**Background**
An importer of radio-controlled models supplies clubs and shops with ready-built racing craft. Its customers race small quadcopters by a live view from an on-board camera (FPV). They crash often, and want to be flying again the same day. The importer needs a factory-built FPV racing quadcopter in the 155 mm class, sold without its battery.

**Goals**
- 155 mm between diagonally opposite motors, with three-inch propellers.
- 3.3 N of thrust from each rotor in bursts; 355 W in all, sustained, at 14.8 V.
- 178 g without battery. The payload, battery included, is 72 g, and flying mass is at most 250 g.
- Camera angle set by hand anywhere from level to 40° up.
- A damaged corner can be replaced with hex keys and a soldering iron, keeping the rest.
- A 50 N push up or down at any motor leaves no permanent bend.
- Set-up by USB without opening the craft.

**Constraints**
- 5,000 a year, at a factory cost of about €120.
- Takes the customers' four-cell packs, up to 60 × 31 × 28 mm, with an XT30 plug.
- Takes a standard 26 mm camera with M2 threads in its sides and a 17 mm lens.
- The 5.8 GHz video antenna screws onto a standard SMA socket.
- Flown outdoors, and landed on damp grass.
- The maker moulds, presses and machines small goods and assembles circuit boards. It can't cut carbon-fibre sheet, and its presses can't fill polycarbonate in blade-thin sections.

## Design

**What the flying and the crashing ask**

1. **Two load cases.** Four rotors at 3.3 N give 13.2 N. At the 250 g limit the craft weighs 0.25 × 9.81 = 2.45 N, so it could pull 5.4 times its weight, but the plug's current limit holds it to about 4.7. The 50 N push is fifteen times one rotor's thrust, so crashes size the frame.

**Keeping the discs off the body**

2. **A wide X.** The motors sit at x ±60.5 and y ±48.4 mm, which gives the 155 mm diagonal. A square X would put them at ±54.8, and the discs would pass within 1 mm of the camera housing. The wide layout leaves about 6 mm there, 6.9 mm beside a 31 mm pack, and 20.7 mm between front and rear discs.

3. **Arms at the top of the body.** The arms lie directly under the top plate and the electronics hang below. With arms on the bottom plate, the discs would turn level with the body. They reach in to x 22.4, while the top plate's edge stands at about 23 there, so they would strike it. As built, the blades pass about 12 mm above the top plate.

**Corners that can be replaced**

4. **One corner unit, four times.** Each arm is swept 13° and symmetric about its own centre line, so one piece serves every corner. The cost aim decides this: 20,000 identical arms a year share one die, and their covers share one mould. The speed controller rides under the arm in that cover. One combined controller board in the body would need height that isn't there (decision 9).

5. **Arms of 2 mm 7075-T6.** At the root screws the arm is 19.8 mm wide, less two 2.7 mm holes. The 50 N push gives 50 × 40.7 / (14.4 × 2² / 6) = 212 MPa, against a yield of about 480. Phenolic laminate breaks at roughly 100 MPa, so it loses. Carbon fibre would be lighter, but we can't cut it.

**Rotors**

6. **Direct drive by a 1306 outrunner, 3,200 rpm/V.** The ideal power for 3.3 N through a 76.2 mm disc is 3.3^1.5 / √(2 × 1.2 × 0.00456) = 57 W. With blades about 55 % efficient at 35,000 rpm, that needs about 0.028 N·m. The motor gives 0.030 N·m at 10 A and 0.018 at its sustained 6 A, so 3.3 N is a burst figure. Each controller carries 16 A.

7. **Thrust path.** Propeller, bell and shaft pull up against a clip and shim under the lower of two 2 × 5 × 2.3 mm bearings. The shim is picked to leave 0.1 mm of end float. The clip sits inside a 5.5 mm hole in the arm. The shaft is pressed into the bell up to a collar, and the M5 stud's thread relief lies 0.5 mm beyond the end of the shaft's bore, so it doesn't cut into that wall.

8. **Nylon propellers.** The blades thin to 0.7 mm at the tip and 0.35 mm at the trailing edge. Our presses don't fill polycarbonate there. PA6 fills.

**A body 17 mm deep**

9. **Stacked boards.** Spacers, power board, pillars, flight board, shield can, tape and receiver add up to 2.5 + 1.2 + 5 + 0.8 + 3.6 + 0.4 + 3 = 16.5 mm. The 15 mm standoffs plus the 2 mm arms give 17 mm.

10. **Phenolic plates, 2 mm.** Eight standoffs brace them. Aluminium of that thickness would take the pair from about 26 g to 50 g, and put metal under the solder joints. A PET film on the bottom plate keeps wet grass off the power board's underside. It reaches 0.5 mm past the board at nose and tail; ending 46 mm behind the middle, it would leave the last 7.5 mm at the tail bare. It closes 11 of the plate's 17 slots and nearly all of the three at the tail, so little air enters from below. Whether the boards stay cool enough, above all while the craft stands switched on, is to be tested.

11. **Polycarbonate shells.** Two side skirts and a tail piece are trapped between the plates by pegs, so they need no screws. The right skirt has a window that takes the whole grip of a Micro-USB plug. The tail piece spreads the tail lights and carries the SMA socket. The antenna leans back 28°, so that it stands nearly upright when the craft tips forward at speed.

**A camera set by hand**

12. **Two screws as pivot and clamp.** They pass through 1.5 mm cheeks in the camera housing into the camera's own threads. A fixed wedge would be simpler, but gives only one angle. The travel is 0 to 45°. The top plate is cut away so that the camera can dip through it.

**Power and wires**

13. **Battery leads.** They rise through a slot large enough for the XT30 plug, which a split grommet then fills. A cable tie under the plate takes any pull. The motor rail has no fuse, since a blown one means a fall; unplugging the pack is the only isolator.

14. **Signal and aerials.** Each corner has three soldered wires to the power board. A flat flex joins the boards. The camera lead has a slack loop, so the housing lifts off far enough to reach its plug. The receiver's two aerials leave through the tail piece and run along cable ties on the rear arms.

**Making**
- Plates: routed, each in one set-up.
- Arms: pierced and blanked in a progressive die, tumbled, anodised.
- Battery pad and film: steel-rule die.
- Shells, arm covers, propellers and radome: injection moulded, with draft. Only the camera housing needs slides, for its tilt screws.
- Motor base and bell: turned and milled. Flux ring: turned. Shaft: turned, hardened and ground.
- Antenna loops: bent from copper wire.
- Boards: assembled in house.
- Bought: wound stators, magnets, bearings, standoffs, camera, receiver, connectors, screws.

**Assembly and service**
1. Build rotors, then motors, then corner units; solder each controller in the open before its cover goes on.
2. Stack film, power board, flex and flight board on the bottom plate.
3. Add skirts, tail piece and standoffs.
4. Hang the corner units on the standoffs by the covers' hexagon sleeves, and solder their wires from above.
5. Plug in the camera and receiver, draw the battery leads through the finished top, lower it, and drive eight screws.
6. Fit antenna, aerial ties and, last, propellers.

To change a corner, turn the blades clear of the top plate and undo its eight screws. Slip out the split grommet, lift the top off over the battery plug, unplug the camera and unsolder three wires. The new corner comes with its propeller fitted. At the rear, cut the aerial's tie too.

**Check against the brief**
- 155 mm and three-inch propellers: met.
- 3.3 N per rotor: to be tested on a thrust stand. All four at once miss it: their shafts take 4 × 57 / 0.55 = 415 W, for which motors about 75 % efficient draw 553 W. The plug's 30 A gives 444 W, enough for about 3.3 × (444 / 553)^(2/3) = 2.9 N each.
- 355 W sustained: 4 × 6 × 14.8 = 355 W. The 24 A total is inside the plug's 30 A peak, but above the 15 A usually given for it as continuous; plug and motor heating are to be tested. The largest pack within 72 g holds about 0.65 Ah, which 24 A empties in 0.65 × 3600 / 24 = 98 s. The flight processor limits the pack to 30 A. If the plug overheats within one pack, the limit must come down to 15 A, and at 15 × 14.8 = 222 W the target is missed. For the full burst thrust, would the buyer accept XT60 packs? Their plug is heavier and needs a wider slot in the top plate.
- 178 g: missed. The estimate is 191 to 196 g, of which plates and arms are about 48 g. Piercing these, and thinning the shells as far as polycarbonate still fills, must save 13 to 18 g; whether they can yield that much has to be worked out, and the 50 N push again. The arms must stay 2 mm thick, since the boards have only 17 − 16.5 = 0.5 mm to spare.
- 250 g flying: missed with the full 72 g, at 263 to 268 g. A payload of 54 g or less, battery included, would just keep it, as would that saving; the first craft must be weighed.
- Pack size: met. There is 32 mm between the strap slots and about 74 mm of length.
- Camera 0 to 40°: met for travel. Whether the housing's lip shows in the picture at level is to be tested.
- 50 N push: the arm holds at 212 MPa. The laminate at the arm roots is to be tested, and so are the small bearings when the push lands on the motor's shell.
- Corner replacement: met at the front, missed at the rear. Spare corners are sold with their propellers fitted, for both directions of turn, since moving a propeller over would take an 8 mm spanner. A rear corner still needs side cutters, a new cable tie and heat-shrink. To avoid that, the tail piece must carry the aerials clear of the blades; how it can hold them has to be worked out, and radio range from there is to be tested.
- 26 mm camera, XT30 and SMA: met. The cheeks stand 26 mm apart, the housing's opening is 18.4 mm wide for the 17 mm lens, the 10.8 × 5.8 mm slot passes the 10.2 × 5.2 mm plug, and the socket has the standard 1/4-36 thread.
- USB: met for grips up to 10.6 × 8.5 mm. An 8.5 mm grip hangs 0.5 mm below the power board's top, so the board's edge stands 15.7 − 15.2 = 0.5 mm behind the socket's mouth. With its edge at 16 mm, the board would stop the plug 0.3 mm short.
- Damp grass: to be tested; the motors are open for cooling.
- €120: not costed. The single arm and cover, the routed laminate and the screwless shells serve it.

**Weak spots we accept or must settle**
- Bursts of 4 × 10 = 40 A exceed the plug's 30 A peak rating, hence the current limit.
- The surge clamp only holds the rail under 29.2 V. The current amplifier is one for 30 V or more, as the current limit relies on it; a 26 V one would fall 3.2 V short.
- The top plate is only 1.9 mm wide outside each strap slot. Crash tests with a pack strapped on must show that this strip holds; if it cracks, the plate must be made wider there.
- Pin assignments of the transmitter chips and gate driver must be checked against their data sheets before boards are ordered.

The model that follows has neither the lighter plates, arms and shells nor the aerials on the tail piece. These hold up its moulds and dies; the plug's heating test holds up its release for flying.

design.py (build123d, millimetres) builds the pieces and their assembly, and ends with product, the parts list, where each made piece names the folder of its shop programs. Its other words: bodies: what moves as one, the first standing still; joins: how the copies of a body hold; joints: a tree, each at 0 in the pose drawn; holds_by: the pair that keeps a setting, or hand, or load; cables: drawn only; order: each copy with the way it comes from, and how far; show: about six seconds of the product at work; in_place: wound, tied or threaded where it sits; yearly: how many are made in a year; spec: the ratings, loads, sizes and flows of such a product; drives: what moves each axis; tools: tool points with their payload; balances: it walks, flies, swims or balances. Part 1 of 2:

FILE: design.py
"""Mini: a 155 mm FPV racing quadcopter for three-inch propellers. The nose points to -y."""

import functools
import math

from build123d import *


# ---------------------------------------------------------------- airframe
DIAGONAL, MOTOR_X = 155, 60.5
MOTOR_Y = math.sqrt((DIAGONAL / 2) ** 2 - MOTOR_X**2)
CORNERS = [(-1, -1), (1, -1), (1, 1), (-1, 1)]  # front left, front right, rear right, rear left
SPINS = [1, -1, 1, -1]  # anticlockwise from above
BLADE_ANGLES = [4.5, 114, 35, 76.5]
SHEET = 2
BUTTON_HEAD = 1.4  # the body stands on the heads of its lower screws
POST_H, POST_AF, POST_THREAD, POST_PITCH = 15, 5, 2.5, 0.45  # hexagon standoff M2.5 x 15
Z_DECK = BUTTON_HEAD + SHEET
Z_ARM = Z_DECK + POST_H
Z_TOP = Z_ARM + SHEET
Z_ROOF = Z_TOP + SHEET
BODY_H = Z_TOP - Z_DECK
M25_HOLE, M2_HOLE = 2.7, 2.2
DRAFT = 1

# Outlines are the right half, as corners (x, y, radius).
CROWN_HALF, CROWN_FRONT, CROWN_REAR, CROWN_PLAY = 10, 45, 60.6, 0.3
TOP_OUTLINE = [(19, -81.4, 20), (23, -50, 60), (26.6, -31.3, 2), (20.3, -26, 9), (20.3, 26, 9), (26.6, 31.3, 2), (22.8, 51.5, 16), (16.5, 60.3, 14),
               (CROWN_HALF + CROWN_PLAY, 63.2, 0.8), (CROWN_HALF + CROWN_PLAY, CROWN_FRONT - CROWN_PLAY, 1.6)]
CAMERA_WINDOW = [(5, -76.8, 3), (6.5, -69, 1.5), (13.6, -67.5, 4), (13.6, -39.2, 1.5)]
BOTTOM_OUTLINE = [(18, -60.8, 2), (25, -45, 20), (27.4, -32, 5), (21, -23, 10), (21, 23, 10), (27.4, 32, 5), (23.5, 52, 12), (16, 60, 10), (7.5, 62, 1.5), (7, 71, 3)]
BOTTOM_VENTS, BOTTOM_VENT = [(x, y) for x in (-9, -3, 3, 9) for y in (-8, 8)] + [(x, y) for x in (-6, 0, 6) for y in (-52, 36, 49)], (11, 3.4)
SLOT_X0, SLOT_X1, SLOT_Y, SLOT_H, SLOT_RISE, SLOT_PITCH, SLOT_ROWS, SLOT_R = 2.3, 11.4, -20.6, 5.8, 4.4, 10.3, 4, 1.1
STRAP_SLOT_X, STRAP_SLOT = 17.2, (22, 2.4)
LEAD_AT, LEAD_SLOT, LEAD_D, LEAD_PITCH, GROMMET_LIP = (-3.5, -33.5), (10.8, 5.8, 1.2), 3, 3.6, 0.8  # the XT30 passes the slot
NOSE_SCREWS = [(-11.2, -72), (11.2, -72)]
NOSE_HOLE = 2.4
TAB_X, TAB_Y, TAB_L, TAB_T, TAB_H, TAB_SLOT_W = 17.9, 8, 7, 1.1, 1.8, 1.6
PEGS, PEG_D = [(-12, 56.6), (12, 56.6)], 2
FOOT_PEGS, HEAD_PEGS = [(17.3, -55.5), (23, -39.3), (23, 39.3)], [(19.2, -55.5), (17.6, -16), (17.6, 16)]  # the right skirt's, in the bottom and the top plate
LUG_W, LUG_T, HEAD_PEG_H, HEAD_HOLE_DEPTH = 3, 1.3, 1.1, 1.3
PAD_T, PAD_CORNERS = 1.5, [(0, -27.6, 4), (14.5, -21, 2), (14.5, 30, 2), (0, 24, 4), (-14.5, 30, 2), (-14.5, -21, 2)]

# Arm: the origin is the motor's axis, +x points outward.
ARM_SWEEP, ARM_L, ROOT_PITCH = 13, 40.7, 12.7
ROOT_END, ROOT_CORNER = 6, 4  # the heel behind the root screws
ARM_HALF, ARM_TAPER = 9.9, 6.4  # half width at the root screws; degrees a side
PAD_R, NECK_R = 11, 6
GUARD_R, GUARD_FROM, GUARD_TO, NOTCH_R, NOTCH_W = 13.2, 20, 88, 11.4, 1.7
CLIP_HOLE, PHASE_SLOT_X, PHASE_SLOT = 5.5, -6.3, (4.2, 2.2)
MOTOR_PCD, MOTOR_BOLTS = 12, 4  # foot of a 1306 motor: four M2 on a 12 mm circle
COVER_WALL, COVER_INSET, COVER_DRAFT, COVER_EDGE = 1, 0.15, 2, 1.8
COVER_FLOOR = [(-37.6, 6.4), (-13, 5.2), (-7, 3.8)]  # x, depth under the arm
COVER_BOSS_D, COVER_GATE_W, COVER_VENT, COVER_VENT_PITCH = 4.4, 5.6, (7, 1.2), 2.6
EAR_H, EAR_WALL, EAR_PLAY, EAR_LEAD_IN, EAR_DRAFT = 4.5, 0.9, 0.2, 0.3, 0.6  # the cover's two hexagon sleeves round the standoffs
ESC_X0, ESC_X1, ESC_T, ESC_DROP, ESC_PLAY = -36.3, -13.5, 1, 1.5, 0.25
ESC_LEDGES, ESC_FOAMS, FOAM = (-35, -15), (-34.7, -15), (2.2, 9)
ESC_BRIDGE_X, TRANSISTOR_H = -20.2, 0.85  # 3.3 x 3.3 SON with its solder
HEAT_PAD = (3.4, 11, ESC_DROP - TRANSISTOR_H)  # 0.8 thick, squeezed by a fifth
ESC_FEED_X, ESC_FEED_PITCH, ESC_PHASE_X, ESC_PHASE_PITCH = -33.5, 3.2, -15.9, 3.1

# ---------------------------------------------------------------- 1306 motor, from its foot
MOTOR_D, MOTOR_H = 17.4, 13.5
BASE_T, TUBE_D, TUBE_H, STEP_D, TUBE_BORE = 2.2, 6.35, 10.7, 7.2, 4.2
BASE_WINDOW = (6.1, 3, 26)  # radius, width, degrees
BEARING_D, BEARING_OD, BEARING_W, BALLS, BALL_D, BALL_CIRCLE = 2, 5, 2.3, 7, 0.8, 3.5  # 682ZZ
BEARING_SEAT = BEARING_OD - 0.01  # N7 seat for the 682ZZ
LEAD_SLEEVE, LEAD_SLEEVE_X, PHASE_D = (3.6, 1.5, 5), -6.1, 0.9
STATOR_D, STATOR_H, STATOR_Z, STATOR_BORE, TEETH = 13, 6, 4.1, 6.4, 9
YOKE_D, TOOTH_W, SHOE_T, SHOE_GAP, COIL_W, COIL_END = 7.8, 1.3, 0.5, 1.1, 2.7, 0.85
RING_ID, RING_Z, RING_H = 15.8, 3.4, 8.7
MAGNETS, MAGNET_T, MAGNET_H, MAGNET_ARC, BOND = 12, 1.15, 6.4, 25, 0.03
SPIGOT_D, SPIGOT_BORE, WEB_Z, RIM_H, SEAT_D = RING_ID - BOND, 13.8, 11.3, 0.6, 9.6
MAGNET_TOP, COMB_W, COMB_H = STATOR_Z + (STATOR_H + MAGNET_H) / 2, 0.5, 0.6  # the magnets butt on the spigot, between the teeth of its comb
STUD_D, STUD_PITCH, STUD_L, SHANK_L, RELIEF_D, RELIEF_W = 5, 0.8, 13.5, 3.8, 3.9, 1.5  # M5 propeller shaft; the plain shank centres the hub
BELL_WINDOWS, BELL_WINDOW, BELL_BORE_DEPTH, BORE_LEAD_IN = 3, (5.8, 2, 68), 5.5, 0.15
SHAFT_D, SHAFT_SEAT_D, SHAFT_SEAT_L, SHAFT_TAIL, COLLAR_D = 1.99, 2.02, 4.5, 1.5, 2.8  # the seat is 2 s6, a drive fit in the bell's 2 H7
WASHER_T, WASHER_D, CLIP_T, CLIP_GROOVE_D, CLIP_GROOVE_W = 0.25, 3.2, 0.4, 1.5, 0.45  # DIN 6799 1.5
END_FLOAT = 0.1  # the shim is picked from 0.15 to 0.35 to leave it
CLIP_Z = -WASHER_T - END_FLOAT - CLIP_T

# ---------------------------------------------------------------- 3 x 3 inch propeller
PROP_D, BLADES, HUB_D, HUB_H, HUB_BORE = 76.2, 3, 10.5, 6.5, 5.1
CAMBER, BLADE_EDGE = 0.04, 0.35  # of the chord; thickness of the trailing edge
# radius, y and z of the leading edge, y and z of the trailing edge, thickness
BLADE = [(3.6, 3.1, 5.3, -3.1, 0.9, 2), (8, 4.6, 5.8, -4.7, 0.6, 1.8), (14, 5.6, 5.9, -5, 0.5, 1.5), (21, 5.7, 5.9, -4.6, 0.5, 1.25),
         (28, 5, 5.4, -4, 1.2, 1.05), (33, 4.1, 4.9, -3.6, 1.9, 0.9), (36.2, 3.1, 4.5, -3.1, 2.3, 0.8), (PROP_D / 2 - 0.1, 1.7, 4.1, -1.9, 2.8, 0.7)]
NUT_AF, NUT_H, NUT_FLANGE, NUT_COLLAR, INSERT_D, INSERT_H = 8, 7, 10.8, 7.8, 7.2, 1.6

# ---------------------------------------------------------------- camera and shells
PIVOT_Y, PIVOT_H, TILT, TILT_MAX = -60.4, 8, 22, 45
CAMERA_W, CAMERA_BACK, CAMERA_CORNER, LENS_D, LENS_REACH, LENS_HEAD = 26, 10.5, 6, 17, 15, 4
# Sections that fan up from the plate to the lip round the lens: front y and z, rear y and z, half width, y where it is widest, fullness in front and behind.
SHROUD = [(-80.6, 0, -39.4, 0, 16.8, -60, 2.3, 9), (-80.5, 0.7, -40, 7, 16.6, -60, 2.3, 9), (-80.4, 1.3, -41.1, 13, 16.35, -60.4, 2.3, 9),
          (-80.3, 1.8, -42.9, 17.8, 16, -61, 2.3, 8.5), (-80.2, 2.2, -45.6, 21, 15.6, -62, 2.3, 7), (-80.1, 2.6, -50, 22.8, 15.1, -64, 2.3, 4.4),
          (-80, 2.9, -55.5, 23.4, 14.2, -67, 2.3, 3), (-79.9, 3.2, -60, 23.7, 12.7, -69.5, 2.4, 2.4), (-79.8, 3.5, -62.2, 24.1, 11.4, -70.8, 2.4, 2.3),
          (-79.7, 3.9, -63.3, 24.9, 10.6, -71.5, 2.5, 2.2)]
SHROUD_INSIDE = [(-79.2, -0.5, -40.8, -0.5, 15.4, -60, 2.3, 9), (-79.1, 0.1, -41.4, 6.8, 15.2, -60, 2.3, 9), (-79, 0.6, -42.5, 12.7, 14.95, -60.4, 2.3, 9),
                 (-78.95, 1, -44.2, 17.2, 14.6, -61, 2.3, 8.5), (-78.9, 1.4, -46.3, 19.9, 14.2, -62, 2.3, 7), (-78.85, 1.8, -50.2, 21.45, 13.7, -63.8, 2.3, 4.4),
                 (-78.8, 2.2, -55.5, 22, 12.8, -66.6, 2.3, 3), (-78.75, 2.6, -60, 22.3, 11.4, -69, 2.4, 2.4), (-78.7, 3, -62.7, 23, 10, -70.6, 2.5, 2.3)]
EYE_AT, EYE_RISE, EYE_W, EYE_L, EYE_CORNER = (-71.5, 14.4), 38, 18.4, 24.4, 8.2  # the lens opening and the way it faces
CHEEK_W, CHEEK_T, CHEEK_SINK_D = 7, 1.5, 4.4
NOSE_BOSS_D, NOSE_PILOT, NOSE_PILOT_DEPTH = 4.6, 1.9, 8.5
HOOK_X, HOOK_W, HOOK_REACH, HOOK_T = 6, 5, 1.5, 1.2
SHELL_WALL = 1.3
CHIN_REAR, CHIN_MID, CHIN_SEAT, CHIN_POCKET = -61.2, -56, 2, 4.6
# depth under the plate, half width, front
CHIN = [(0, 21.6, -80), (4.5, 21.4, -78.8), (9, 20.7, -76.6), (13, 19.2, -73.8), (16, 17.2, -71), (18, 14.4, -68), (18.8, 11, -65)]
# y, and x at the foot, the belly and the top
SKIRT = [(-61, 17.4, 21.2, 21.2), (-56, 19.8, 24.4, 22), (-51, 22.2, 26.5, 22.7), (-45, 24.2, 27.2, 23.8), (-39, 25.8, 27.4, 25.2), (-33, 26.8, 27.4, 26.6),
         (-28, 24.4, 25.4, 23), (-23, 20.6, 22.2, 20.6), (-18, 18.8, 21.1, 20.1), (-12, 18.6, 21, 20.1), (-4, 18.6, 21, 20.1), (4, 18.6, 21, 20.1), (12, 18.6, 21, 20.1),
         (18, 18.8, 21.1, 20.1), (23, 20.6, 22.2, 20.6), (28, 24.4, 25.4, 23), (33, 26.8, 27.4, 26.6), (39, 25.8, 26.6, 25.2), (45, 24.2, 25, 23.8), (51.2, 22.2, 22.8, 22.4)]
ARM_NOTCH = (29.3, 51.4, 6.6)  # from, to, depth under the arm
SKIRT_SLOTS, SKIRT_SLOT = (-12, 12), (7, 2)  # y of the two slots in each skirt; their length and height
USB_WINDOW = (11.2, 9, 2)  # in the right skirt, for the 10.6 x 8.5 grip of a Micro-USB plug
TAIL_FRONT, TAIL_OUTLINE = 51.6, [(22.2, 45, 0), (22.2, 52.5, 5), (14.5, CROWN_REAR, 9)]
CROWN_H, CROWN_EDGE, RIBS, RIB_PITCH, RIB_W, RIB_H = 3.6, 2, 7, 2.5, 1.2, 0.5
SHELF_HALF, SHELF_REAR, SHELF_T, SMA_HOLE = 5.6, 70.6, 1.6, 6.5  # SMA bulkhead hole; the walls under it key the jack's hexagon
EXIT_Y, EXIT_W, EXIT_H = 54.5, 2.4, 8.5  # receiver antenna exits

# ---------------------------------------------------------------- video antenna, along its axis from the socket's seat
ANTENNA_AT, ANTENNA_LEAN = (0, 65.1, 11.6), 28
SMA_D, SMA_PITCH, SMA_AF = 6.35, 25.4 / 36, 8  # SMA: 1/4-36 UNS
COAX_D, PLUG_Z, BOOT_Z, NECK_Z, DISH_Z, SEAM_Z, RADOME_TOP = 3.6, 2.6, (11.3, 23), 38.3, 46.3, 49, 60.4  # RG402
RADOME_D, RADOME_TOP_D, RADOME_WALL, NECK_D, LIP_H = 30, 24, 1.1, 6, 1
# Each loop is 48.6 long from the feed: 0.94 wavelengths at 5.8 GHz, and the radome loads it by about the rest
LOBES, LOBE_WIRE, LOBE_R, LOBE_SPREAD, LOBE_START, LOBE_CORNER, LOBE_TILT, LOBE_Z = 4, 0.8, 11.5, 135, 2.25, 1.5, 30, 53.2

# ---------------------------------------------------------------- electronics
STACK = [(x, y) for x in (-12, 12) for y in (-22, 22)]
SPACER_D, SPACER_H, PILLAR_H = 4, 2.5, 5
FILM_T, FILM_HALF, FILM_ENDS, FILM_NOTCH = 0.2, 15.5, (-47.5, 54), (9.5, 5, 1.5)  # the notches: x of their floor, width, corner
POWER_T, POWER_OUTLINE = 1.2, [(9, -47, 1.5), (9, -43, 1), (15.2, -43, 1.5), (15.2, 43, 1.5), (12, 47, 1.5), (12, 53.5, 2)]
FLIGHT_T, FLIGHT_SIZE = 0.8, (30, 52)
Z_POWER = Z_DECK + SPACER_H
Z_FLIGHT = Z_POWER + POWER_T + PILLAR_H
ON_POWER, ON_FLIGHT = Z_POWER + POWER_T, Z_FLIGHT + FLIGHT_T
BATTERY_PADS, BATTERY_HOLE = [(-5.5, -35.5), (0.5, -35.5)], 2.3
FEED_X, FEED_PITCH = -50.5, 3.1  # where a controller's wires lie on the power board, along the arm
CAMERA_SOCKET, RECEIVER_SOCKET, COAX_SOCKET = (0, -43.5), (-3, -9.6), (11.6, 11)
POWER_FLEX, FLIGHT_FLEX = (0, -20), (0, -21.5)
SLIDE_ON = FLIGHT_FLEX[1] + FLIGHT_SIZE[1] / 2 + 0.5  # how far behind its place the flight board is laid down
CAN_AT, CAN_W, CAN_H, CAN_T = (0, 14.5), 16.5, 3.6, 0.2  # Laird BMI-S-102
RECEIVER_AT, RECEIVER, TAPE_AT, TAPE = (0, 22), (12, 21.5, 3), (0, 17), (11, 11, 0.4)  # behind the strap's slots
UPRIGHT, LYING = (4.2, 3.2), (5.5, 3.5)  # PicoBlade 53047 and 53048: length along the plug, and thickness
SOCKET_PITCH, PLUG_L, PLUG_PROUD, CONTACT_GRIP, CORE_D = 1.25, 4, 0.8, 0.03, 0.8
FLEX_SOCKET, FLEX_W, FLEX_T = (11.1, 5.6, 2), 7.5, 0.3  # FH12, fourteen ways at 0.5 mm
USB_MOUTH, USB_MOUTH_H, USB_L, USB_WALL, USB_PROUD = 6.9, 1.85, 5, 0.3, 0.7  # USB 2.0 Micro-B, under the flight board's right edge
USB_Z = Z_FLIGHT - USB_WALL - USB_MOUTH_H / 2

# ---------------------------------------------------------------- strap, battery plug, receiver antennas
STRAP_W, STRAP_T = 14, 1.1
STRAP = [(17.8, 19.2, 1.6), (17.8, 24.6, 3), (21.4, 29.5, 7), (20.3, 42.5, 16), (12, 54, 15), (-0.5, 56.8, 18), (-27, 42, 11), (-30.4, 34.6, 6), (-25.5, 23.6, 5), (-17.8, 23.6, 0.6), (-17.8, 19.2, 1.6)]
XT30_AT, XT30_TURN, XT30 = (19.6, 30), -24, (10.2, 10.6, 5.2)
CUP_D, CUP_L, CUP_PITCH, CUP_SLEEVE_L, CUP_SLEEVE_T = 2, 2.5, 5, 7, 0.4
TIE_X, TIE_W, TIE_T = -31, 3, 1
TAILS = {"left": (84, 2.3, [(22, 42), (69, 84)]), "right": (98, -3.4, [(22, 59), (72, 98)])}  # length, skew, sleeves from and to
AERIAL_D, WHISKER_D, WHISKERS = 1, 0.5, {"left": (-6, 28, -6), "right": (20, 12, 22)}  # the bare quarter-wave ends, from the tip of each tail

UP = (Align.CENTER, Align.CENTER, Align.MIN)
DOWN = (Align.CENTER, Align.CENTER, Align.MAX)


def sin(degrees):
    return math.sin(math.radians(degrees))


def cos(degrees):
    return math.cos(math.radians(degrees))


def tan(degrees):
    return math.tan(math.radians(degrees))


# ================================================================ places
def arm_place(k):
    """Underside of arm k at its motor's axis, +x outward."""
    sx, sy = CORNERS[k]
    return Pos(sx * MOTOR_X, sy * MOTOR_Y, Z_ARM) * Rot(Z=math.degrees(math.atan2(sy * sin(ARM_SWEEP), sx * cos(ARM_SWEEP))))


def spot(place, x, y, z=0):
    return tuple((place * Pos(x, y, z)).position)


ARMS = [arm_place(k) for k in range(4)]
MOTORS = [place * Pos(Z=SHEET) for place in ARMS]
ROTORS = [Pos(place.position) * Rot(Z=angle) for place, angle in zip(MOTORS, BLADE_ANGLES)]
ROOT_HOLES = [(-ARM_L, -ROOT_PITCH / 2), (-ARM_L, ROOT_PITCH / 2)]
POSTS = [spot(place, *hole)[:2] for place in ARMS for hole in ROOT_HOLES]
FOOT_HOLES, HEAD_HOLES = ([(side * x, y) for side in (-1, 1) for x, y in pegs] for pegs in (FOOT_PEGS, HEAD_PEGS))
BOLT_HOLES = [(MOTOR_PCD / 2 * cos(45 + 90 * k), MOTOR_PCD / 2 * sin(45 + 90 * k)) for k in range(MOTOR_BOLTS)]
MOTOR_SCREWS, COVER_SCREWS = BOLT_HOLES[1::2], BOLT_HOLES[0::2]  # two clamp the motor on the arm alone, two hold the cover as well
FEEDS = [[spot(place, FEED_X, k * FEED_PITCH)[:2] for k in (-1, 0, 1)] for place in ARMS]  # plus, signal, minus
CAMERA = Pos(0, PIVOT_Y, Z_ROOF + PIVOT_H) * Rot(X=90 - TILT)
ANTENNA = Pos(ANTENNA_AT) * Rot(X=-ANTENNA_LEAN)
EYE = Plane((0, *EYE_AT), x_dir=(1, 0, 0), z_dir=(0, -cos(EYE_RISE), sin(EYE_RISE)))
BATTERY_PLUG = Pos(*XT30_AT, Z_ROOF + BUTTON_HEAD + XT30[2] / 2) * Rot(Z=XT30_TURN)


# ================================================================ shared sketches
def outline(corners, plane=Plane.XY):
    """A face with straight sides and round corners (x, y, radius)."""
    bends = []
    for before, (x, y, r), after in zip(corners[-1:] + corners[:-1], corners, corners[1:] + corners[:1]):
        here = Vector(x, y)
        a, b = (Vector(before[:2]) - here).normalized(), (Vector(after[:2]) - here).normalized()
        half = math.acos(a.dot(b)) / 2
        bends.append((here + a * (r / math.tan(half)), here + (a + b).normalized() * (r / math.sin(half) - r), here + b * (r / math.tan(half)), r))
    edges = []
    for (start, middle, end, r), following in zip(bends, bends[1:] + bends[:1]):
        edges += [Edge.make_three_point_arc(start, middle, end)] if r else []
        edges.append(Edge.make_line(end, following[0]))
    face = Face(Wire(edges))
    return plane * (face if face.normal_at().Z > 0 else -face)


def both_sides(half):
    return half + [(-x, y, r) for x, y, r in reversed(half)]


def even(rows, count):
    """Rows at even steps on curves that pass through the given ones and never overshoot them, so that a loft doesn't bulge."""
    steps = [math.dist(a, b) for a, b in zip(rows, rows[1:])]
    rates = [[(v - u) / h for u, v in zip(a, b)] for a, b, h in zip(rows, rows[1:], steps)]
    slopes = [rates[0], *([2 * p * q / (p + q) if p * q > 0 else 0 for p, q in zip(a, b)] for a, b in zip(rates, rates[1:])), rates[-1]]
    out = []
    for i in range(count):
        s, k = i * sum(steps) / (count - 1), 0
        while k < len(steps) - 1 and s > steps[k]:
            s, k = s - steps[k], k + 1
        t, h = s / steps[k], steps[k]
        out.append([(1 + 2 * t) * (1 - t) ** 2 * a + t * (1 - t) ** 2 * h * p + t * t * (3 - 2 * t) * b + t * t * (t - 1) * h * q
                    for a, b, p, q in zip(rows[k], rows[k + 1], slopes[k], slopes[k + 1])])
    return out


def bean(front, front_z, rear, rear_z, half, mid, full_front, full_rear):
    """A smooth outline in the plane through its front and rear points, widest at y = mid; a fullness of 2 is an ellipse, more is nearer a square."""
    points = []
    for k in range(19):
        c, s = sin(10 * k), -cos(10 * k)
        power, reach = (full_rear, rear - mid) if s > 0 else (full_front, mid - front)
        r = (abs(c) ** power + abs(s) ** power) ** (-1 / power)
        y = mid + reach * r * s
        points.append((half * r * c, y, front_z + (rear_z - front_z) * (y - front) / (rear - front)))
    ways = [(points[1][0], 0, 0), (-points[-2][0], 0, 0)]
    right = Edge.make_spline(points, ways, parameters=list(range(19)), scale=False)
    left = Edge.make_spline([(-x, y, z) for x, y, z in reversed(points)], ways[::-1], parameters=list(range(19)), scale=False)
    return Face(Wire([right, left]))


def kidneys(count, radius, width, degrees):
    """Curved windows round the z axis, the first on +x."""
    with BuildSketch() as sketch:
        for k in range(count):
            SlotArc(Edge.make_circle(radius, start_angle=360 * k / count - degrees / 2, end_angle=360 * k / count + degrees / 2), width)
    return sketch.sketch


def turned(profile):
    """A solid of revolution about z from corners (r, z) or (r, z, radius)."""
    with BuildPart() as part:
        revolve(outline([(*p, 0)[:3] for p in profile], Plane.XZ), Axis.Z)
    return part.part


# Chevron slots of the top plate and the battery pad, as corners.
CHEVRONS = [[(side * x, SLOT_Y + row * SLOT_PITCH + y, SLOT_R) for x, y in ((SLOT_X0, 0), (SLOT_X1, SLOT_RISE), (SLOT_X1, SLOT_RISE + SLOT_H), (SLOT_X0, SLOT_H))]
            for row in range(SLOT_ROWS) for side in (-1, 1)]


def arm_half(x):
    return ARM_HALF - (x + ARM_L) * tan(ARM_TAPER)


def cover_depth(x):
    (x0, d0), (x1, d1), _ = COVER_FLOOR
    return d0 + (d1 - d0) * (x - x0) / (x1 - x0)


def paddle(root, inset, corner):
    """The arm's taper and motor pad, from x = root, drawn in by inset."""
    with BuildSketch() as sketch:
        add(outline([(root, inset - arm_half(root), corner), (0, inset - arm_half(0), 0), (0, arm_half(0) - inset, 0), (root, arm_half(root) - inset, corner)]))
        Circle(PAD_R - inset)
        fillet(sketch.vertices().filter_by_position(Axis.X, -PAD_R, -1), NECK_R + inset)
    return sketch.sketch


# ================================================================ plates and arms
def make_top_plate():
    with BuildPart() as plate:
        with BuildSketch():
            add(outline(both_sides(TOP_OUTLINE)))
            add(outline(both_sides(CAMERA_WINDOW)), mode=Mode.SUBTRACT)
            add([outline(slot) for slot in CHEVRONS], mode=Mode.SUBTRACT)
            with Locations((-STRAP_SLOT_X, 0), (STRAP_SLOT_X, 0)):
                SlotOverall(*STRAP_SLOT, rotation=90, mode=Mode.SUBTRACT)
            with Locations(LEAD_AT):
                RectangleRounded(*LEAD_SLOT, mode=Mode.SUBTRACT)
        extrude(amount=SHEET)
        with Locations(POSTS):
            Hole(M25_HOLE / 2)
        with Locations(NOSE_SCREWS):
            Hole(NOSE_HOLE / 2)
        with Locations(HEAD_HOLES):
            Cylinder(M2_HOLE / 2, HEAD_HOLE_DEPTH, align=UP, mode=Mode.SUBTRACT)
    return plate.part


def make_bottom_plate():
    with BuildPart() as plate:
        with BuildSketch():
            add(outline(both_sides(BOTTOM_OUTLINE)))
            with Locations(BOTTOM_VENTS):
                SlotOverall(*BOTTOM_VENT, rotation=90, mode=Mode.SUBTRACT)
            with GridLocations(2 * TAB_X, 2 * TAB_Y, 2, 2):
                SlotOverall(TAB_L + TAB_SLOT_W, TAB_SLOT_W, rotation=90, mode=Mode.SUBTRACT)
        extrude(amount=SHEET)
        with Locations(POSTS):
            Hole(M25_HOLE / 2)
        with Locations(STACK + PEGS + FOOT_HOLES):
            Hole(M2_HOLE / 2)
    return plate.part


def make_arm():
    with BuildPart() as arm:
        with BuildSketch() as plan:
            add(paddle(-ARM_L - ROOT_END, 0, ROOT_CORNER))
            with Locations(Rot(Z=-GUARD_TO)):
                Circle(GUARD_R, arc_size=2 * GUARD_TO, align=None)
            fillet([v for v in plan.vertices() if abs(v.X - PAD_R * cos(GUARD_TO)) < 1e-3], 1.1)
            fillet([v for v in plan.vertices() if abs(v.X - GUARD_R * cos(GUARD_TO)) < 1e-3], 0.9)
            for side in (-1, 1):
                with Locations(Rot(Z=side * GUARD_FROM) * Pos(NOTCH_R + 5, 0)):
                    SlotCenterToCenter(10, NOTCH_W, mode=Mode.SUBTRACT)
            fillet([v for v in plan.vertices() if v.X > PAD_R and abs(math.hypot(v.X, v.Y) - GUARD_R) < 1e-3], 1.4)
            with Locations((PHASE_SLOT_X, 0)):
                SlotOverall(*PHASE_SLOT, rotation=90, mode=Mode.SUBTRACT)
        extrude(amount=SHEET)
        Hole(CLIP_HOLE / 2)
        with Locations(BOLT_HOLES):
            Hole(M2_HOLE / 2)
        with Locations(ROOT_HOLES):
            Hole(M25_HOLE / 2)
    return arm.part


def make_battery_pad():
    with BuildPart() as pad:
        with BuildSketch():
            add(outline(PAD_CORNERS))
            add([outline(slot) for slot in CHEVRONS], mode=Mode.SUBTRACT)
        extrude(amount=PAD_T)
    return pad.part


def film_corners():
    floor, width, r = FILM_NOTCH
    notches = [[(FILM_HALF, y - width / 2, r), (floor, y - width / 2, r), (floor, y + width / 2, r), (FILM_HALF, y + width / 2, r)] for x, y in STACK if x > 0]
    return both_sides([(FILM_HALF, FILM_ENDS[0], r), *notches[0], *notches[1], (FILM_HALF, FILM_ENDS[1], r)])


def make_insulating_film():
    """Between the power board's solder side and the bottom plate with its vents, notched round the spacers"""
    with BuildPart() as film:
        extrude(outline(film_corners()), FILM_T)
    return film.part


# ================================================================ arm cover
@functools.cache
def cover_body(wall=0.0):
    """The tray under an arm, or with wall the room in it."""
    root, pad_depth = COVER_FLOOR[0][0], COVER_FLOOR[-1][1]
    floor = [(root - 1, wall - cover_depth(root - 1), 0), *((x, wall - depth, 8) for x, depth in COVER_FLOOR[1:]), (PAD_R + 1, wall - pad_depth, 0), (PAD_R + 1, 1, 0), (root - 1, 1, 0)]
    with BuildPart() as tray:
        extrude(paddle(root + wall, COVER_INSET + wall, COVER_EDGE + 0.5 - wall), 8, dir=(0, 0, -1))
        draft(tray.faces().filter_by(Plane.XY, reverse=True), Plane.XY, -COVER_DRAFT)
        extrude(outline(floor, Plane.XZ), PAD_R + 1, both=True, mode=Mode.INTERSECT)
        fillet([e for e in tray.edges() if e.bounding_box().max.Z < -1 and abs((e % 0.5).Z) < 0.5 and abs(e.center().Y) > 1 or e.bounding_box().max.Z < -1 and not root + 3 < e.center().X < 0], COVER_EDGE - wall)
    return tray.part


@functools.cache
def cover_room():
    """What the core of the cover's mould forms."""
    root = COVER_FLOOR[0][0]
    with BuildPart() as room:
        add(cover_body(COVER_WALL))
        with Locations(COVER_SCREWS):
            Cone(COVER_BOSS_D / 2 + 0.1, COVER_BOSS_D / 2, 5, align=DOWN, mode=Mode.SUBTRACT)
        for side in (-1, 1):
            for x in ESC_LEDGES:  # the controller lies on four ledges
                with Locations((x, side * arm_half(x), -ESC_DROP - ESC_T)):
                    Box(1, 4.4, 5, align=DOWN, mode=Mode.SUBTRACT)
            with Locations((ESC_X1 + ESC_PLAY + 0.5, side * arm_half(ESC_X1), -ESC_DROP + 0.3)):  # and against two stops
                Box(1, 4.4, 5, align=DOWN, mode=Mode.SUBTRACT)
        with BuildSketch(Plane.YZ.offset(root - 1)):  # way for the supply wires
            Trapezoid(COVER_GATE_W, 4.8, 90 - DRAFT, rotation=180, align=(Align.CENTER, Align.MIN))
        extrude(amount=2.4)
    return room.part


@functools.cache
def ear_bores():
    """Hexagon holes for the two standoffs, with a lead-in below."""
    with BuildPart() as bores:
        for x, y in ROOT_HOLES:
            with BuildSketch(Plane.XY.offset(EAR_LEAD_IN - EAR_H)) as waist:
                with Locations((x, y)):
                    RegularPolygon((POST_AF + EAR_PLAY) / 2, 6, major_radius=False)
            extrude(amount=EAR_H - EAR_LEAD_IN, taper=-EAR_DRAFT)
            extrude(waist.sketch, -EAR_LEAD_IN, taper=-45)
    return bores.part


def make_arm_cover():
    with BuildPart() as cover:
        add(cover_body())
        with BuildSketch():  # the ears hold the arm on its standoffs while the top plate is off, and keep these from turning
            with Locations(ROOT_HOLES):
                RegularPolygon((POST_AF + EAR_PLAY) / 2 + EAR_WALL, 6, major_radius=False)
                Rectangle(COVER_FLOOR[0][0] + COVER_WALL + ARM_L, POST_AF, align=(Align.MIN, Align.CENTER))
        extrude(amount=-EAR_H, taper=EAR_DRAFT)
        add([cover_room(), ear_bores()], mode=Mode.SUBTRACT)
        with BuildSketch(Plane.XY.offset(-ESC_DROP - ESC_T)):  # vents under the transistors
            with Locations((ESC_BRIDGE_X - 1, 0)), GridLocations(0, COVER_VENT_PITCH, 1, 3):
                SlotOverall(*COVER_VENT)
        extrude(amount=-5, mode=Mode.SUBTRACT)
        with Locations(COVER_SCREWS):
            Hole(M2_HOLE / 2)
    return cover.part


# ================================================================ motor
def make_motor_base():
    with BuildPart() as base:
        Cylinder(MOTOR_D / 2, BASE_T, align=UP)
        Cylinder(STEP_D / 2, STATOR_Z, align=UP)
        Cylinder(TUBE_D / 2, TUBE_H, align=UP)
        chamfer(base.faces().sort_by(Axis.Z)[0].edges(), 0.3)
        chamfer(base.faces().sort_by(Axis.Z)[-1].edges(), 0.2)
        Hole(TUBE_BORE / 2)
        with Locations((0, 0, 0), (0, 0, TUBE_H - BEARING_W)):
            Cylinder(BEARING_SEAT / 2, BEARING_W, align=UP, mode=Mode.SUBTRACT)
        chamfer([e for e in base.edges().filter_by(GeomType.CIRCLE) if abs(e.radius - BEARING_SEAT / 2) < 1e-3 and not 1 < e.center().Z < TUBE_H - 1], 0.15)
        extrude(kidneys(MOTOR_BOLTS, *BASE_WINDOW), BASE_T, mode=Mode.SUBTRACT)
        with Locations(BOLT_HOLES):
            Hole(1)
    return base.part


RING_TOP, COMB_Z, RELIEF_Z = RING_Z + RING_H, MAGNET_TOP - COMB_H, MOTOR_H + SHANK_L
COMB_START = (MAGNET_ARC + 360 / MAGNETS) / 2
# Half sections: the spigot from its end up to the rim, and the outside from the rim up to the end of the stud.
BELL_SPIGOT = [(SPIGOT_D / 2 - 0.2, COMB_Z), (SPIGOT_D / 2, COMB_Z + 0.2), (SPIGOT_D / 2, RING_TOP), (MOTOR_D / 2, RING_TOP)]
BELL_TOP = [(MOTOR_D / 2, RING_TOP + RIM_H), (SEAT_D / 2, MOTOR_H), (STUD_D / 2, MOTOR_H), (STUD_D / 2, MOTOR_H + STUD_L - 0.5), (STUD_D / 2 - 0.5, MOTOR_H + STUD_L)]


def make_bell():
    with BuildPart() as bell:
        add(turned([(0, COMB_Z), *BELL_SPIGOT, *BELL_TOP, (0, MOTOR_H + STUD_L)]))
        Cylinder(SPIGOT_BORE / 2, WEB_Z, align=UP, mode=Mode.SUBTRACT)
        with BuildSketch(Plane.XY.offset(RELIEF_Z)):
            Circle(STUD_D)
            Circle(RELIEF_D / 2, mode=Mode.SUBTRACT)
        extrude(amount=RELIEF_W, mode=Mode.SUBTRACT)
        with BuildSketch():  # a seat for each magnet
            Circle(MOTOR_D / 2)
            with PolarLocations(SPIGOT_D / 2, MAGNETS, start_angle=COMB_START):
                Rectangle(3, COMB_W, mode=Mode.SUBTRACT)
        extrude(amount=MAGNET_TOP, mode=Mode.SUBTRACT)
        with Locations((0, 0, WEB_Z)):
            Cylinder(BEARING_D / 2, BELL_BORE_DEPTH, align=UP, mode=Mode.SUBTRACT)
            Cone(BEARING_D / 2 + BORE_LEAD_IN, BEARING_D / 2, BORE_LEAD_IN, align=UP, mode=Mode.SUBTRACT)
        extrude(kidneys(BELL_WINDOWS, *BELL_WINDOW), MOTOR_H + 1, mode=Mode.SUBTRACT)
    return bell.part


def make_flux_ring():
    with BuildPart() as ring:
        Cylinder(MOTOR_D / 2, RING_H, align=UP)
        Hole(RING_ID / 2)
        chamfer(ring.faces().sort_by(Axis.Z)[-1].edges().sort_by(SortBy.RADIUS)[0], 0.15)
    return ring.part


def make_shaft():
    """The bell is pressed home on the collar, which stands on the upper bearing's inner ring."""
    with BuildPart() as shaft:
        with Locations((0, 0, -SHAFT_TAIL)):
            Cylinder(SHAFT_D / 2, SHAFT_TAIL + TUBE_H, align=UP)
        with Locations((0, 0, WEB_Z)):
            Cylinder(COLLAR_D / 2, WEB_Z - TUBE_H, align=DOWN)
            Cylinder(SHAFT_SEAT_D / 2, SHAFT_SEAT_L, align=UP)
        chamfer(shaft.faces().sort_by(Axis.Z)[0].edges() + shaft.faces().sort_by(Axis.Z)[-1].edges(), 0.2)
        with BuildSketch(Plane.XY.offset(CLIP_Z)):
            Circle(SHAFT_D)
            Circle(CLIP_GROOVE_D / 2, mode=Mode.SUBTRACT)
        extrude(amount=CLIP_GROOVE_W, mode=Mode.SUBTRACT)
    return shaft.part


def make_stator():
    with BuildPart() as stack:
        with BuildSketch(Plane.XY.offset(STATOR_Z)):
            Circle(STATOR_D / 2)
            Circle(STATOR_D / 2 - SHOE_T, mode=Mode.SUBTRACT)
            with PolarLocations(STATOR_D / 2, TEETH):
                Rectangle(2, SHOE_GAP, mode=Mode.SUBTRACT)
            with PolarLocations((YOKE_D + STATOR_D) / 4 - 0.2, TEETH, start_angle=180):
                Rectangle((STATOR_D - YOKE_D) / 2, TOOTH_W)
            Circle(YOKE_D / 2)
            Circle(STATOR_BORE / 2, mode=Mode.SUBTRACT)
        extrude(amount=STATOR_H)
    return stack.part


def make_winding():
    inner, outer = YOKE_D / 2 + 0.05, STATOR_D / 2 - SHOE_T - 0.2
    with BuildPart() as winding:
        for k in range(TEETH):
            with BuildSketch(Plane.YZ.rotated((0, 0, 180 + 360 * k / TEETH)).offset(inner)):
                with Locations((0, STATOR_Z + STATOR_H / 2)):
                    RectangleRounded(COIL_W, STATOR_H + 2 * COIL_END, 1)
                    Rectangle(TOOTH_W, STATOR_H, mode=Mode.SUBTRACT)
            extrude(amount=outer - inner)
        with BuildSketch(Plane.XY.offset(STATOR_Z - 0.6)):  # wires from coil to coil
            Circle(inner + 0.8)
            Circle(inner + 0.3, mode=Mode.SUBTRACT)
        extrude(amount=0.4)
    return winding.part


def make_magnet():
    with BuildPart() as magnet:
        with BuildSketch(Plane.XZ):
            with Locations((RING_ID / 2 - BOND - MAGNET_T / 2, STATOR_Z + STATOR_H / 2)):
                Rectangle(MAGNET_T, MAGNET_H)
        revolve(axis=Axis.Z, revolution_arc=MAGNET_ARC)
    return magnet.part


def tube(outside, inside, height):
    with BuildPart() as ring:
        Cylinder(outside / 2, height, align=UP)
        Hole(inside / 2)
    return ring.part


def make_bearing_outer():
    """Outer ring with its raceway and two shields."""
    r, land, shield = BEARING_OD / 2, BALL_CIRCLE / 2 + 0.25, BALL_CIRCLE / 2 - 0.2
    with BuildPart() as ring:
        add(turned([(land, 0), (r, 0, 0.1), (r, BEARING_W, 0.1), (land, BEARING_W), (land, BEARING_W - 0.1), (shield, BEARING_W - 0.1), (shield, BEARING_W - 0.25),
                    (land, BEARING_W - 0.25), (land, 0.25), (shield, 0.25), (shield, 0.1), (land, 0.1)]))
        with Locations((0, 0, BEARING_W / 2)):
            Torus(BALL_CIRCLE / 2, BALL_D / 2 + 0.01, mode=Mode.SUBTRACT)
    return ring.part


def make_bearing_inner():
    """Inner ring with the balls."""
    with BuildPart() as ring:
        add(tube(BALL_CIRCLE - 0.5, BEARING_D, BEARING_W))
        with Locations((0, 0, BEARING_W / 2)), PolarLocations(BALL_CIRCLE / 2, BALLS):
            Sphere(BALL_D / 2, rotation=(0, 90, 0))
    return ring.part


def make_lead_sleeve():
    """Heat-shrink round the three phase leads, where they pass the arm and the motor's foot."""
    length, width, height = LEAD_SLEEVE
    with BuildPart() as shrink:
        with BuildSketch():
            SlotOverall(length, width, rotation=90)
            SlotOverall(length - 0.5, width - 0.5, rotation=90, mode=Mode.SUBTRACT)
        extrude(amount=-height)
    return shrink.part


def make_washer():
    return tube(WASHER_D, BEARING_D + 0.1, WASHER_T)


def make_clip():
    with BuildPart() as clip:
        add(tube(4, CLIP_GROOVE_D, CLIP_T))
        with BuildSketch():
            Polygon((0, -0.64), (0.6, -0.64), (2.1, -1), (2.1, 1), (0.6, 0.64), (0, 0.64), align=None)
        extrude(amount=CLIP_T, mode=Mode.SUBTRACT)
    return clip.part


# ================================================================ propeller
def blade_point(row, hand, f, side=0):
    """At f of the chord from the trailing edge, on a blade's back (side 1), face (-1) or camber line (0). The nose is round, and the blade thickest a third behind it."""
    r, y1, z1, y0, z0, thick = row
    camber = 4 * CAMBER * (y1 - y0) * f * (1 - f)
    half = side and ((thick - BLADE_EDGE / 3) * 2.6 * f * math.sqrt(1 - f) + BLADE_EDGE * (1 - f)) / 2
    return r, hand * (y0 + (y1 - y0) * f), z0 + (z1 - z0) * f + camber + side * half


def blade_section(row, hand):
    angles = range(0, 181, 15)
    aerofoil = Edge.make_spline([blade_point(row, hand, sin(angle), 1 if angle < 90 else -1) for angle in angles], parameters=list(angles))
    return Face(Wire([aerofoil, Edge.make_line(aerofoil @ 1, aerofoil @ 0)]))


@functools.cache
def propeller(hand):
    with BuildPart() as blade:
        loft([blade_section(row, hand) for row in BLADE])
    with BuildPart() as prop:
        Cone(HUB_D / 2, HUB_D / 2 - HUB_H * tan(0.6), HUB_H, align=UP)
        with PolarLocations(0, BLADES):
            add(blade.part)
        Cone(HUB_BORE / 2 + HUB_H * tan(0.6), HUB_BORE / 2, HUB_H, align=UP, mode=Mode.SUBTRACT)
    return prop.part


def make_propeller_ccw():
    return propeller(1)


def make_propeller_cw():
    return propeller(-1)


def make_prop_nut():
    with BuildPart() as nut:
        with BuildSketch():
            RegularPolygon(NUT_AF / 2, 6, major_radius=False)
        extrude(amount=4.8)
        add(turned([(0, 0), (5, 0), (5, 4.2), (NUT_AF / 2, 4.8), (0, 4.8)]), mode=Mode.INTERSECT)
        add(turned([(0, 0), (NUT_FLANGE / 2, 0), (NUT_FLANGE / 2, 0.8), (NUT_COLLAR / 2, 1.6), (NUT_COLLAR / 2, NUT_H, 0.4), (0, NUT_H)]))
        add(make_nut_insert(), mode=Mode.SUBTRACT)
        Hole(STUD_D / 2)
    return nut.part


def make_nut_insert():
    """The lock nut's nylon ring, under the rolled edge of its collar."""
    r, low = INSERT_D / 2, NUT_H - INSERT_H
    return turned([(STUD_D / 2, low), (r, low), (r, NUT_H - 0.6), (r - 0.3, NUT_H), (STUD_D / 2, NUT_H)])


# ================================================================ camera shroud, from the top of the plate
def eye_outline(depth):
    grow = depth * tan(DRAFT)
    half, end = EYE_W / 2 + grow, EYE_L / 2 + grow
    return outline(both_sides([(half, -end, EYE_CORNER + grow), (half, end, half - 0.3)]), EYE.offset(depth))


@functools.cache
def shroud_body():
    with BuildPart() as body:
        loft([bean(*row) for row in even(SHROUD, 16)])
    return body.part


@functools.cache
def shroud_room():
    with BuildPart() as room:
        loft([bean(*row) for row in even(SHROUD_INSIDE, 10)])
        for side in (-1, 1):  # cheeks that the camera is clamped between, with a lead-in below
            with BuildSketch(Plane.XY.offset(PIVOT_H - CHEEK_W / 2)) as foot:
                with Locations((side * (CAMERA_W / 2 + CHEEK_W / 2 * (1 + tan(0.6))), PIVOT_Y)):
                    Rectangle(CHEEK_W, CHEEK_W)
            extrude(amount=20, taper=-0.6, mode=Mode.SUBTRACT)
            extrude(foot.sketch, -3, taper=45, mode=Mode.SUBTRACT)
        with Locations([(x, y, -1) for x, y in NOSE_SCREWS]):
            Cone(NOSE_BOSS_D / 2, NOSE_BOSS_D / 2 + 0.2, 16, align=UP, mode=Mode.SUBTRACT)
        with Locations([(x, y, -0.5) for x, y in NOSE_SCREWS]):
            Cone(NOSE_PILOT / 2 + 0.03, NOSE_PILOT / 2 - 0.03, NOSE_PILOT_DEPTH + 0.5, align=UP)
            Cone(NOSE_PILOT / 2 + 0.4, NOSE_PILOT / 2 - 0.1, 1.5, align=UP)
    return room.part


@functools.cache
def shroud_eye():
    with BuildPart() as eye:
        loft([eye_outline(depth) for depth in (-3, 2)], ruled=True)
    return eye.part


def shroud_sink(side, reach=6):
    """Hole and counterbore of a tilt screw."""
    floor = CAMERA_W / 2 + CHEEK_T
    with BuildPart() as sink:
        with Locations(Plane((0, PIVOT_Y, PIVOT_H), z_dir=(side, 0, 0))):
            add(turned([(0, floor - 2), (M2_HOLE / 2, floor - 2), (M2_HOLE / 2, floor), (CHEEK_SINK_D / 2, floor), (CHEEK_SINK_D / 2 + reach * tan(DRAFT), floor + reach), (0, floor + reach)]))
    return sink.part


def shroud_hooks():
    """Two hooks that reach under the top plate."""
    rear, under = SHROUD[0][2] - 0.15, -SHEET - 0.1
    with BuildPart() as hooks:
        for x in (-HOOK_X, HOOK_X):
            extrude(outline([(rear - 1.1, 0, 0), (rear - 1.05, under - HOOK_T, 0), (rear + HOOK_REACH, under - HOOK_T, 0), (rear + HOOK_REACH, under - 0.3, 0), (rear + HOOK_REACH - 0.5, under, 0), (rear, under, 0), (rear, 0, 0)], Plane.YZ.offset(x)), HOOK_W / 2, both=True)
    return hooks.part


def make_shroud():
    with BuildPart() as shroud:
        add(shroud_body())
        add([shroud_room(), shroud_eye(), shroud_sink(-1), shroud_sink(1)], mode=Mode.SUBTRACT)
        add(shroud_hooks())
    return shroud.part


# ================================================================ chin, from the underside of the plate
@functools.cache
def chin_body(wall=0.0):
    deep = CHIN[-1][0]
    with BuildPart() as bowl:
        rows = [(-depth * (deep - wall) / deep, half - wall, front + wall) for depth, half, front in CHIN]
        loft([bean(front, z, 2 * CHIN_MID - front, z, half, CHIN_MID, 2.3, 2.3) for z, half, front in even(rows, 9)])
        for x, y in NOSE_SCREWS:  # scallops for the nose screws
            away = math.degrees(math.atan2(y - CHIN_MID, x))
            with BuildSketch(Plane.XY.offset(-CHIN_SEAT + 3 * wall)):
                with Locations(Pos(x, y) * Rot(Z=away) * Pos(5, 0)):
                    SlotCenterToCenter(10, CHIN_POCKET + 1.7 * wall)
            extrude(amount=-deep - 4, taper=-DRAFT, mode=Mode.SUBTRACT)
        split(bisect_by=Plane((0, CHIN_REAR + 3 * wall, 0), z_dir=(0, cos(DRAFT), -sin(DRAFT))), keep=Keep.BOTTOM)
    return bowl.part


def make_chin():
    with BuildPart() as chin:
        add(chin_body())
        add(chin_body(SHELL_WALL), mode=Mode.SUBTRACT)
        with Locations(NOSE_SCREWS):
            Hole(NOSE_HOLE / 2, CHIN_SEAT + 0.5)
    return chin.part


# ================================================================ side skirts, from the top of the bottom plate
SKIRT_ROWS = even(SKIRT, 40)


def skirt_arc(k, side, part):
    """Row k's curve on the outside (part 0), the inside (1) or between them."""
    y, foot, belly, top = SKIRT_ROWS[k]
    before, after = SKIRT_ROWS[max(k - 2, 0)], SKIRT_ROWS[min(k + 2, len(SKIRT_ROWS) - 1)]
    inset = part * SHELL_WALL * math.hypot(1, (after[2] - before[2]) / (after[0] - before[0]), (2 * belly - foot - top) / BODY_H)
    return Edge.make_spline([(side * (x - inset), y, z) for x, z in ((foot, 0), (belly, BODY_H / 2), (top, BODY_H))], parameters=[0, 1, 2])


def skirt_section(k, side):
    outer, inner = skirt_arc(k, side, 0), skirt_arc(k, side, 1)
    return Face(Wire([outer, Edge.make_line(outer @ 1, inner @ 1), inner, Edge.make_line(inner @ 0, outer @ 0)]))


def skirt_edge(y, top):
    """x of the outside at the foot or the top."""
    a, b = next(pair for pair in zip(SKIRT_ROWS, SKIRT_ROWS[1:]) if pair[1][0] >= y)
    column = 3 if top else 1
    return a[column] + (b[column] - a[column]) * (y - a[0]) / (b[0] - a[0])


def skirt_lugs(side):
    """Lugs inside the wall, each with a peg that stands in a plate."""
    with BuildPart() as lugs:
        for top, pegs, level, way, height in ((False, FOOT_PEGS, 0, -1, TAB_H), (True, HEAD_PEGS, BODY_H, 1, HEAD_PEG_H)):
            for x, y in pegs:
                front, rear, tip = y - LUG_W / 2, y + LUG_W / 2, side * (x - LUG_W / 2)
                corners = [(tip, front + 0.1, 1.2), (side * (skirt_edge(front, top) - 0.3), front, 0), (side * (skirt_edge(rear, top) - 0.3), rear, 0), (tip, rear - 0.1, 1.2)]
                extrude(outline(corners, Plane.XY.offset(level)), LUG_T, dir=(0, 0, -way))
                with Locations(Plane((side * x, y, level), z_dir=(0, 0, way))):
                    add(turned([(0, 0), (PEG_D / 2, 0), (PEG_D / 2, height - 0.3), (PEG_D / 2 - 0.3, height), (0, height)]))
    return lugs.part


@functools.cache
def skirt(side):
    start, end, depth = ARM_NOTCH
    with BuildPart() as shell:
        loft([skirt_section(k, side) for k in range(len(SKIRT_ROWS))])
        with BuildSketch(Plane.YZ):
            for y0, y1 in ((-end, -start), (start, end + 5)):
                add(outline([(y0, POST_H - depth, 1.5), (y1, POST_H - depth, 1.5), (y1, BODY_H + 1, 0), (y0, BODY_H + 1, 0)]))
            with Locations([(y, BODY_H / 2) for y in SKIRT_SLOTS]):
                SlotOverall(*SKIRT_SLOT)
            if side > 0:
                with Locations((0, USB_Z - Z_DECK)):
                    RectangleRounded(*USB_WINDOW)
        extrude(amount=side * 30, mode=Mode.SUBTRACT)
        with Locations([(side * TAB_X, y, 0) for y in (-TAB_Y, TAB_Y)]):  # tabs that stand in the bottom plate
            Box(TAB_T, TAB_L, TAB_H, align=DOWN)
        add(skirt_lugs(side))
    return shell.part


def make_skirt_left():
    return skirt(-1)


def make_skirt_right():
    return skirt(1)


# ================================================================ diffuser, from the top of the bottom plate
SHELF = Plane(Pos(Z=-Z_DECK) * ANTENNA)

@functools.cache
def diffuser_body(wall=0.0):
    """Tail wall, crown and antenna shelf as one solid, or with wall the room under them."""
    with BuildPart() as shelf:
        extrude(outline(both_sides([(SHELF_HALF - wall, CROWN_REAR - 4, 0), (SHELF_HALF - wall, SHELF_REAR - wall, 3 - wall)])), BODY_H, taper=DRAFT)
        split(bisect_by=SHELF.offset(-SHELF_T if wall else 0), keep=Keep.BOTTOM)
    with BuildPart() as crown:
        extrude(outline(both_sides([(CROWN_HALF + 0.3 - wall, CROWN_FRONT - 0.3 + wall, 2.6 - wall), (CROWN_HALF + 0.3 - wall, CROWN_REAR - 0.2 - wall, 2.6 - wall)])), BODY_H + CROWN_H - wall, taper=DRAFT)
        fillet(crown.faces().sort_by(Axis.Z)[-1].edges(), CROWN_EDGE - wall)
    with BuildPart() as tail:
        extrude(outline(both_sides([(x - wall, y - wall * (0.4 if k < 2 else 1), max(r - wall, 0)) for k, (x, y, r) in enumerate(TAIL_OUTLINE)])), BODY_H - wall, taper=DRAFT)
        split(bisect_by=Plane((0, TAIL_FRONT - 2 * wall, 0), z_dir=(0, cos(DRAFT), -sin(DRAFT))), keep=Keep.TOP)
        add([crown.part, shelf.part])
    return tail.part


@functools.cache
def diffuser_room():
    with BuildPart() as room:
        add(diffuser_body(SHELL_WALL))
        with Locations(PEGS):
            Cone(1.7, 1.9, BODY_H, align=UP, mode=Mode.SUBTRACT)
        with BuildSketch():
            with Locations([(x, y + 2) for x, y in PEGS]):
                Rectangle(1.1, 4)
        extrude(amount=BODY_H, taper=-0.6, mode=Mode.SUBTRACT)
        with BuildSketch(Plane.XZ.offset(-CROWN_FRONT + 1)):  # the crown reaches forward over the electronics
            Rectangle(2 * CROWN_HALF + 1, BODY_H - SHELL_WALL, align=(Align.CENTER, Align.MIN))
        extrude(amount=CROWN_FRONT - 1 - TAIL_FRONT - 0.5)
        for side in (-1, 1):
            with BuildSketch(Plane.YZ.offset(side * 15)):
                with Locations((EXIT_Y, 0)):
                    Trapezoid(EXIT_W, EXIT_H, 88, align=(Align.CENTER, Align.MIN))
            extrude(amount=side * 8)
    return room.part


def diffuser_ribs():
    """Light-scattering ribs along the crown."""
    top = BODY_H + CROWN_H
    with BuildPart() as ribs:
        for k in range(RIBS):
            side_view = [(CROWN_FRONT + 0.2, top - 1.4, 0), (CROWN_REAR - 1.6, top - 1, 0), (CROWN_REAR - 1.6, top + RIB_H, 1), (CROWN_FRONT + 0.25, top + RIB_H, 1.6)]
            extrude(outline(side_view, Plane.YZ.offset((k - (RIBS - 1) / 2) * RIB_PITCH)), RIB_W / 2, both=True)
    return ribs.part


def diffuser_pegs():
    with BuildPart() as pegs:
        with Locations(PEGS):
            Cone(PEG_D / 2 - 0.05, PEG_D / 2, TAB_H, align=DOWN)
    return pegs.part


def make_diffuser():
    with BuildPart() as diffuser:
        add([diffuser_body(), diffuser_ribs()])
        add(diffuser_room(), mode=Mode.SUBTRACT)
        add(diffuser_pegs())
        with Locations(SHELF):
            Cylinder(SMA_HOLE / 2, SHELF_T + 0.2, align=DOWN, mode=Mode.SUBTRACT)
    return diffuser.part


# ================================================================ video antenna
RADOME_R = RADOME_D / 2
DISH_OUTSIDE = [(NECK_D / 2 - 0.1, NECK_Z, 0), (NECK_D / 2 + 0.1, DISH_Z, 3), (RADOME_R - 0.1, DISH_Z, 2.4), (RADOME_R, SEAM_Z, 0)]
DISH_INSIDE = [(RADOME_R - RADOME_WALL - 0.05, SEAM_Z, 0), (RADOME_R - RADOME_WALL - 0.15, SEAM_Z + LIP_H, 0), (RADOME_R - RADOME_WALL - 0.9, SEAM_Z + LIP_H, 0),
               (RADOME_R - RADOME_WALL - 0.95, DISH_Z + RADOME_WALL, 1), (COAX_D / 2 + 0.2, DISH_Z + RADOME_WALL, 0.8), (COAX_D / 2 + 0.1, NECK_Z, 0)]
CAP_OUTSIDE = [(RADOME_R, SEAM_Z, 0), (RADOME_R - 0.2, SEAM_Z + 2.5, 8), (RADOME_TOP_D / 2, RADOME_TOP, 3), (0, RADOME_TOP, 0)]
CAP_INSIDE = [(0, RADOME_TOP - RADOME_WALL, 0), (RADOME_TOP_D / 2 - 0.85, RADOME_TOP - RADOME_WALL, 2), (RADOME_R - RADOME_WALL - 0.2, SEAM_Z + 2.3, 7), (RADOME_R - RADOME_WALL, SEAM_Z, 0)]


def make_radome_base():
    return turned(DISH_OUTSIDE + DISH_INSIDE)


def make_radome_cap():
    return turned(CAP_OUTSIDE + CAP_INSIDE)


LOBE_TURN = math.degrees(math.asin(LOBE_CORNER / (LOBE_R - LOBE_CORNER)))  # what a corner takes of the arc
LOBE_LEG = (LOBE_R - LOBE_CORNER) * cos(LOBE_TURN)


def make_lobe():
    """One of four skew-planar loops: a leg on +x, an arc, and a leg back to the middle."""
    near, far = (Vector(LOBE_R * cos(angle), LOBE_R * sin(angle)) for angle in (LOBE_TURN, LOBE_SPREAD - LOBE_TURN))
    back = Vector(cos(LOBE_SPREAD), sin(LOBE_SPREAD))
    with BuildPart() as lobe:
        with BuildLine() as path:
            Line((LOBE_START, 0), (LOBE_LEG, 0))
            TangentArc((LOBE_LEG, 0), near, tangent=(1, 0))
            RadiusArc(near, far, -LOBE_R)
            TangentArc(back * LOBE_LEG, far, tangent=back)
            Line(back * LOBE_LEG, back * LOBE_START)
        with BuildSketch(Plane.YZ.offset(LOBE_START)):
            Circle(LOBE_WIRE / 2)
        sweep(path=path.wire())
    return lobe.part


def hexagon(flats, bore, z, height):
    with BuildPart() as nut:
        with BuildSketch(Plane.XY.offset(z)):
            RegularPolygon(flats / 2, 6, major_radius=False, rotation=30)
            if bore:
                Circle(bore / 2, mode=Mode.SUBTRACT)
        extrude(amount=height)
    return nut.part


def make_sma_jack():
    """Right-angle bulkhead jack; its cable leaves toward -y."""
    with BuildPart() as jack:
        add(hexagon(SMA_AF, 0, -SHELF_T - 1.8, 1.8))
        with Locations((0, 0, -SHELF_T)):
            Cylinder(SMA_D / 2, 9.1, align=UP)
        with Locations((0, 0, -SHELF_T - 1.8)):
            Box(5.5, 5.5, 4, align=DOWN)
        with BuildSketch(Plane.XZ):
            with Locations((0, -5.6)):
                Circle(1.2)
        extrude(amount=6)
    return jack.part


def make_sma_nut():
    return hexagon(SMA_AF, SMA_D, 0, 2)


def make_antenna_plug():
    with BuildPart() as plug:
        add(hexagon(SMA_AF, 0, PLUG_Z, 5.6))
        add(turned([(0, PLUG_Z + 5.6), (3.9, PLUG_Z + 5.6), (3.9, BOOT_Z[0] - 2), (2.7, BOOT_Z[0]), (0, BOOT_Z[0])]))
        Cylinder(SMA_D / 2, 9.1 - SHELF_T, align=UP, mode=Mode.SUBTRACT)
    return plug.part


def make_antenna_boot():
    return turned([(COAX_D / 2, BOOT_Z[0]), (2.8, BOOT_Z[0]), (2.7, BOOT_Z[0] + 5), (2.3, BOOT_Z[0] + 8), (2.2, BOOT_Z[1]), (COAX_D / 2, BOOT_Z[1])])
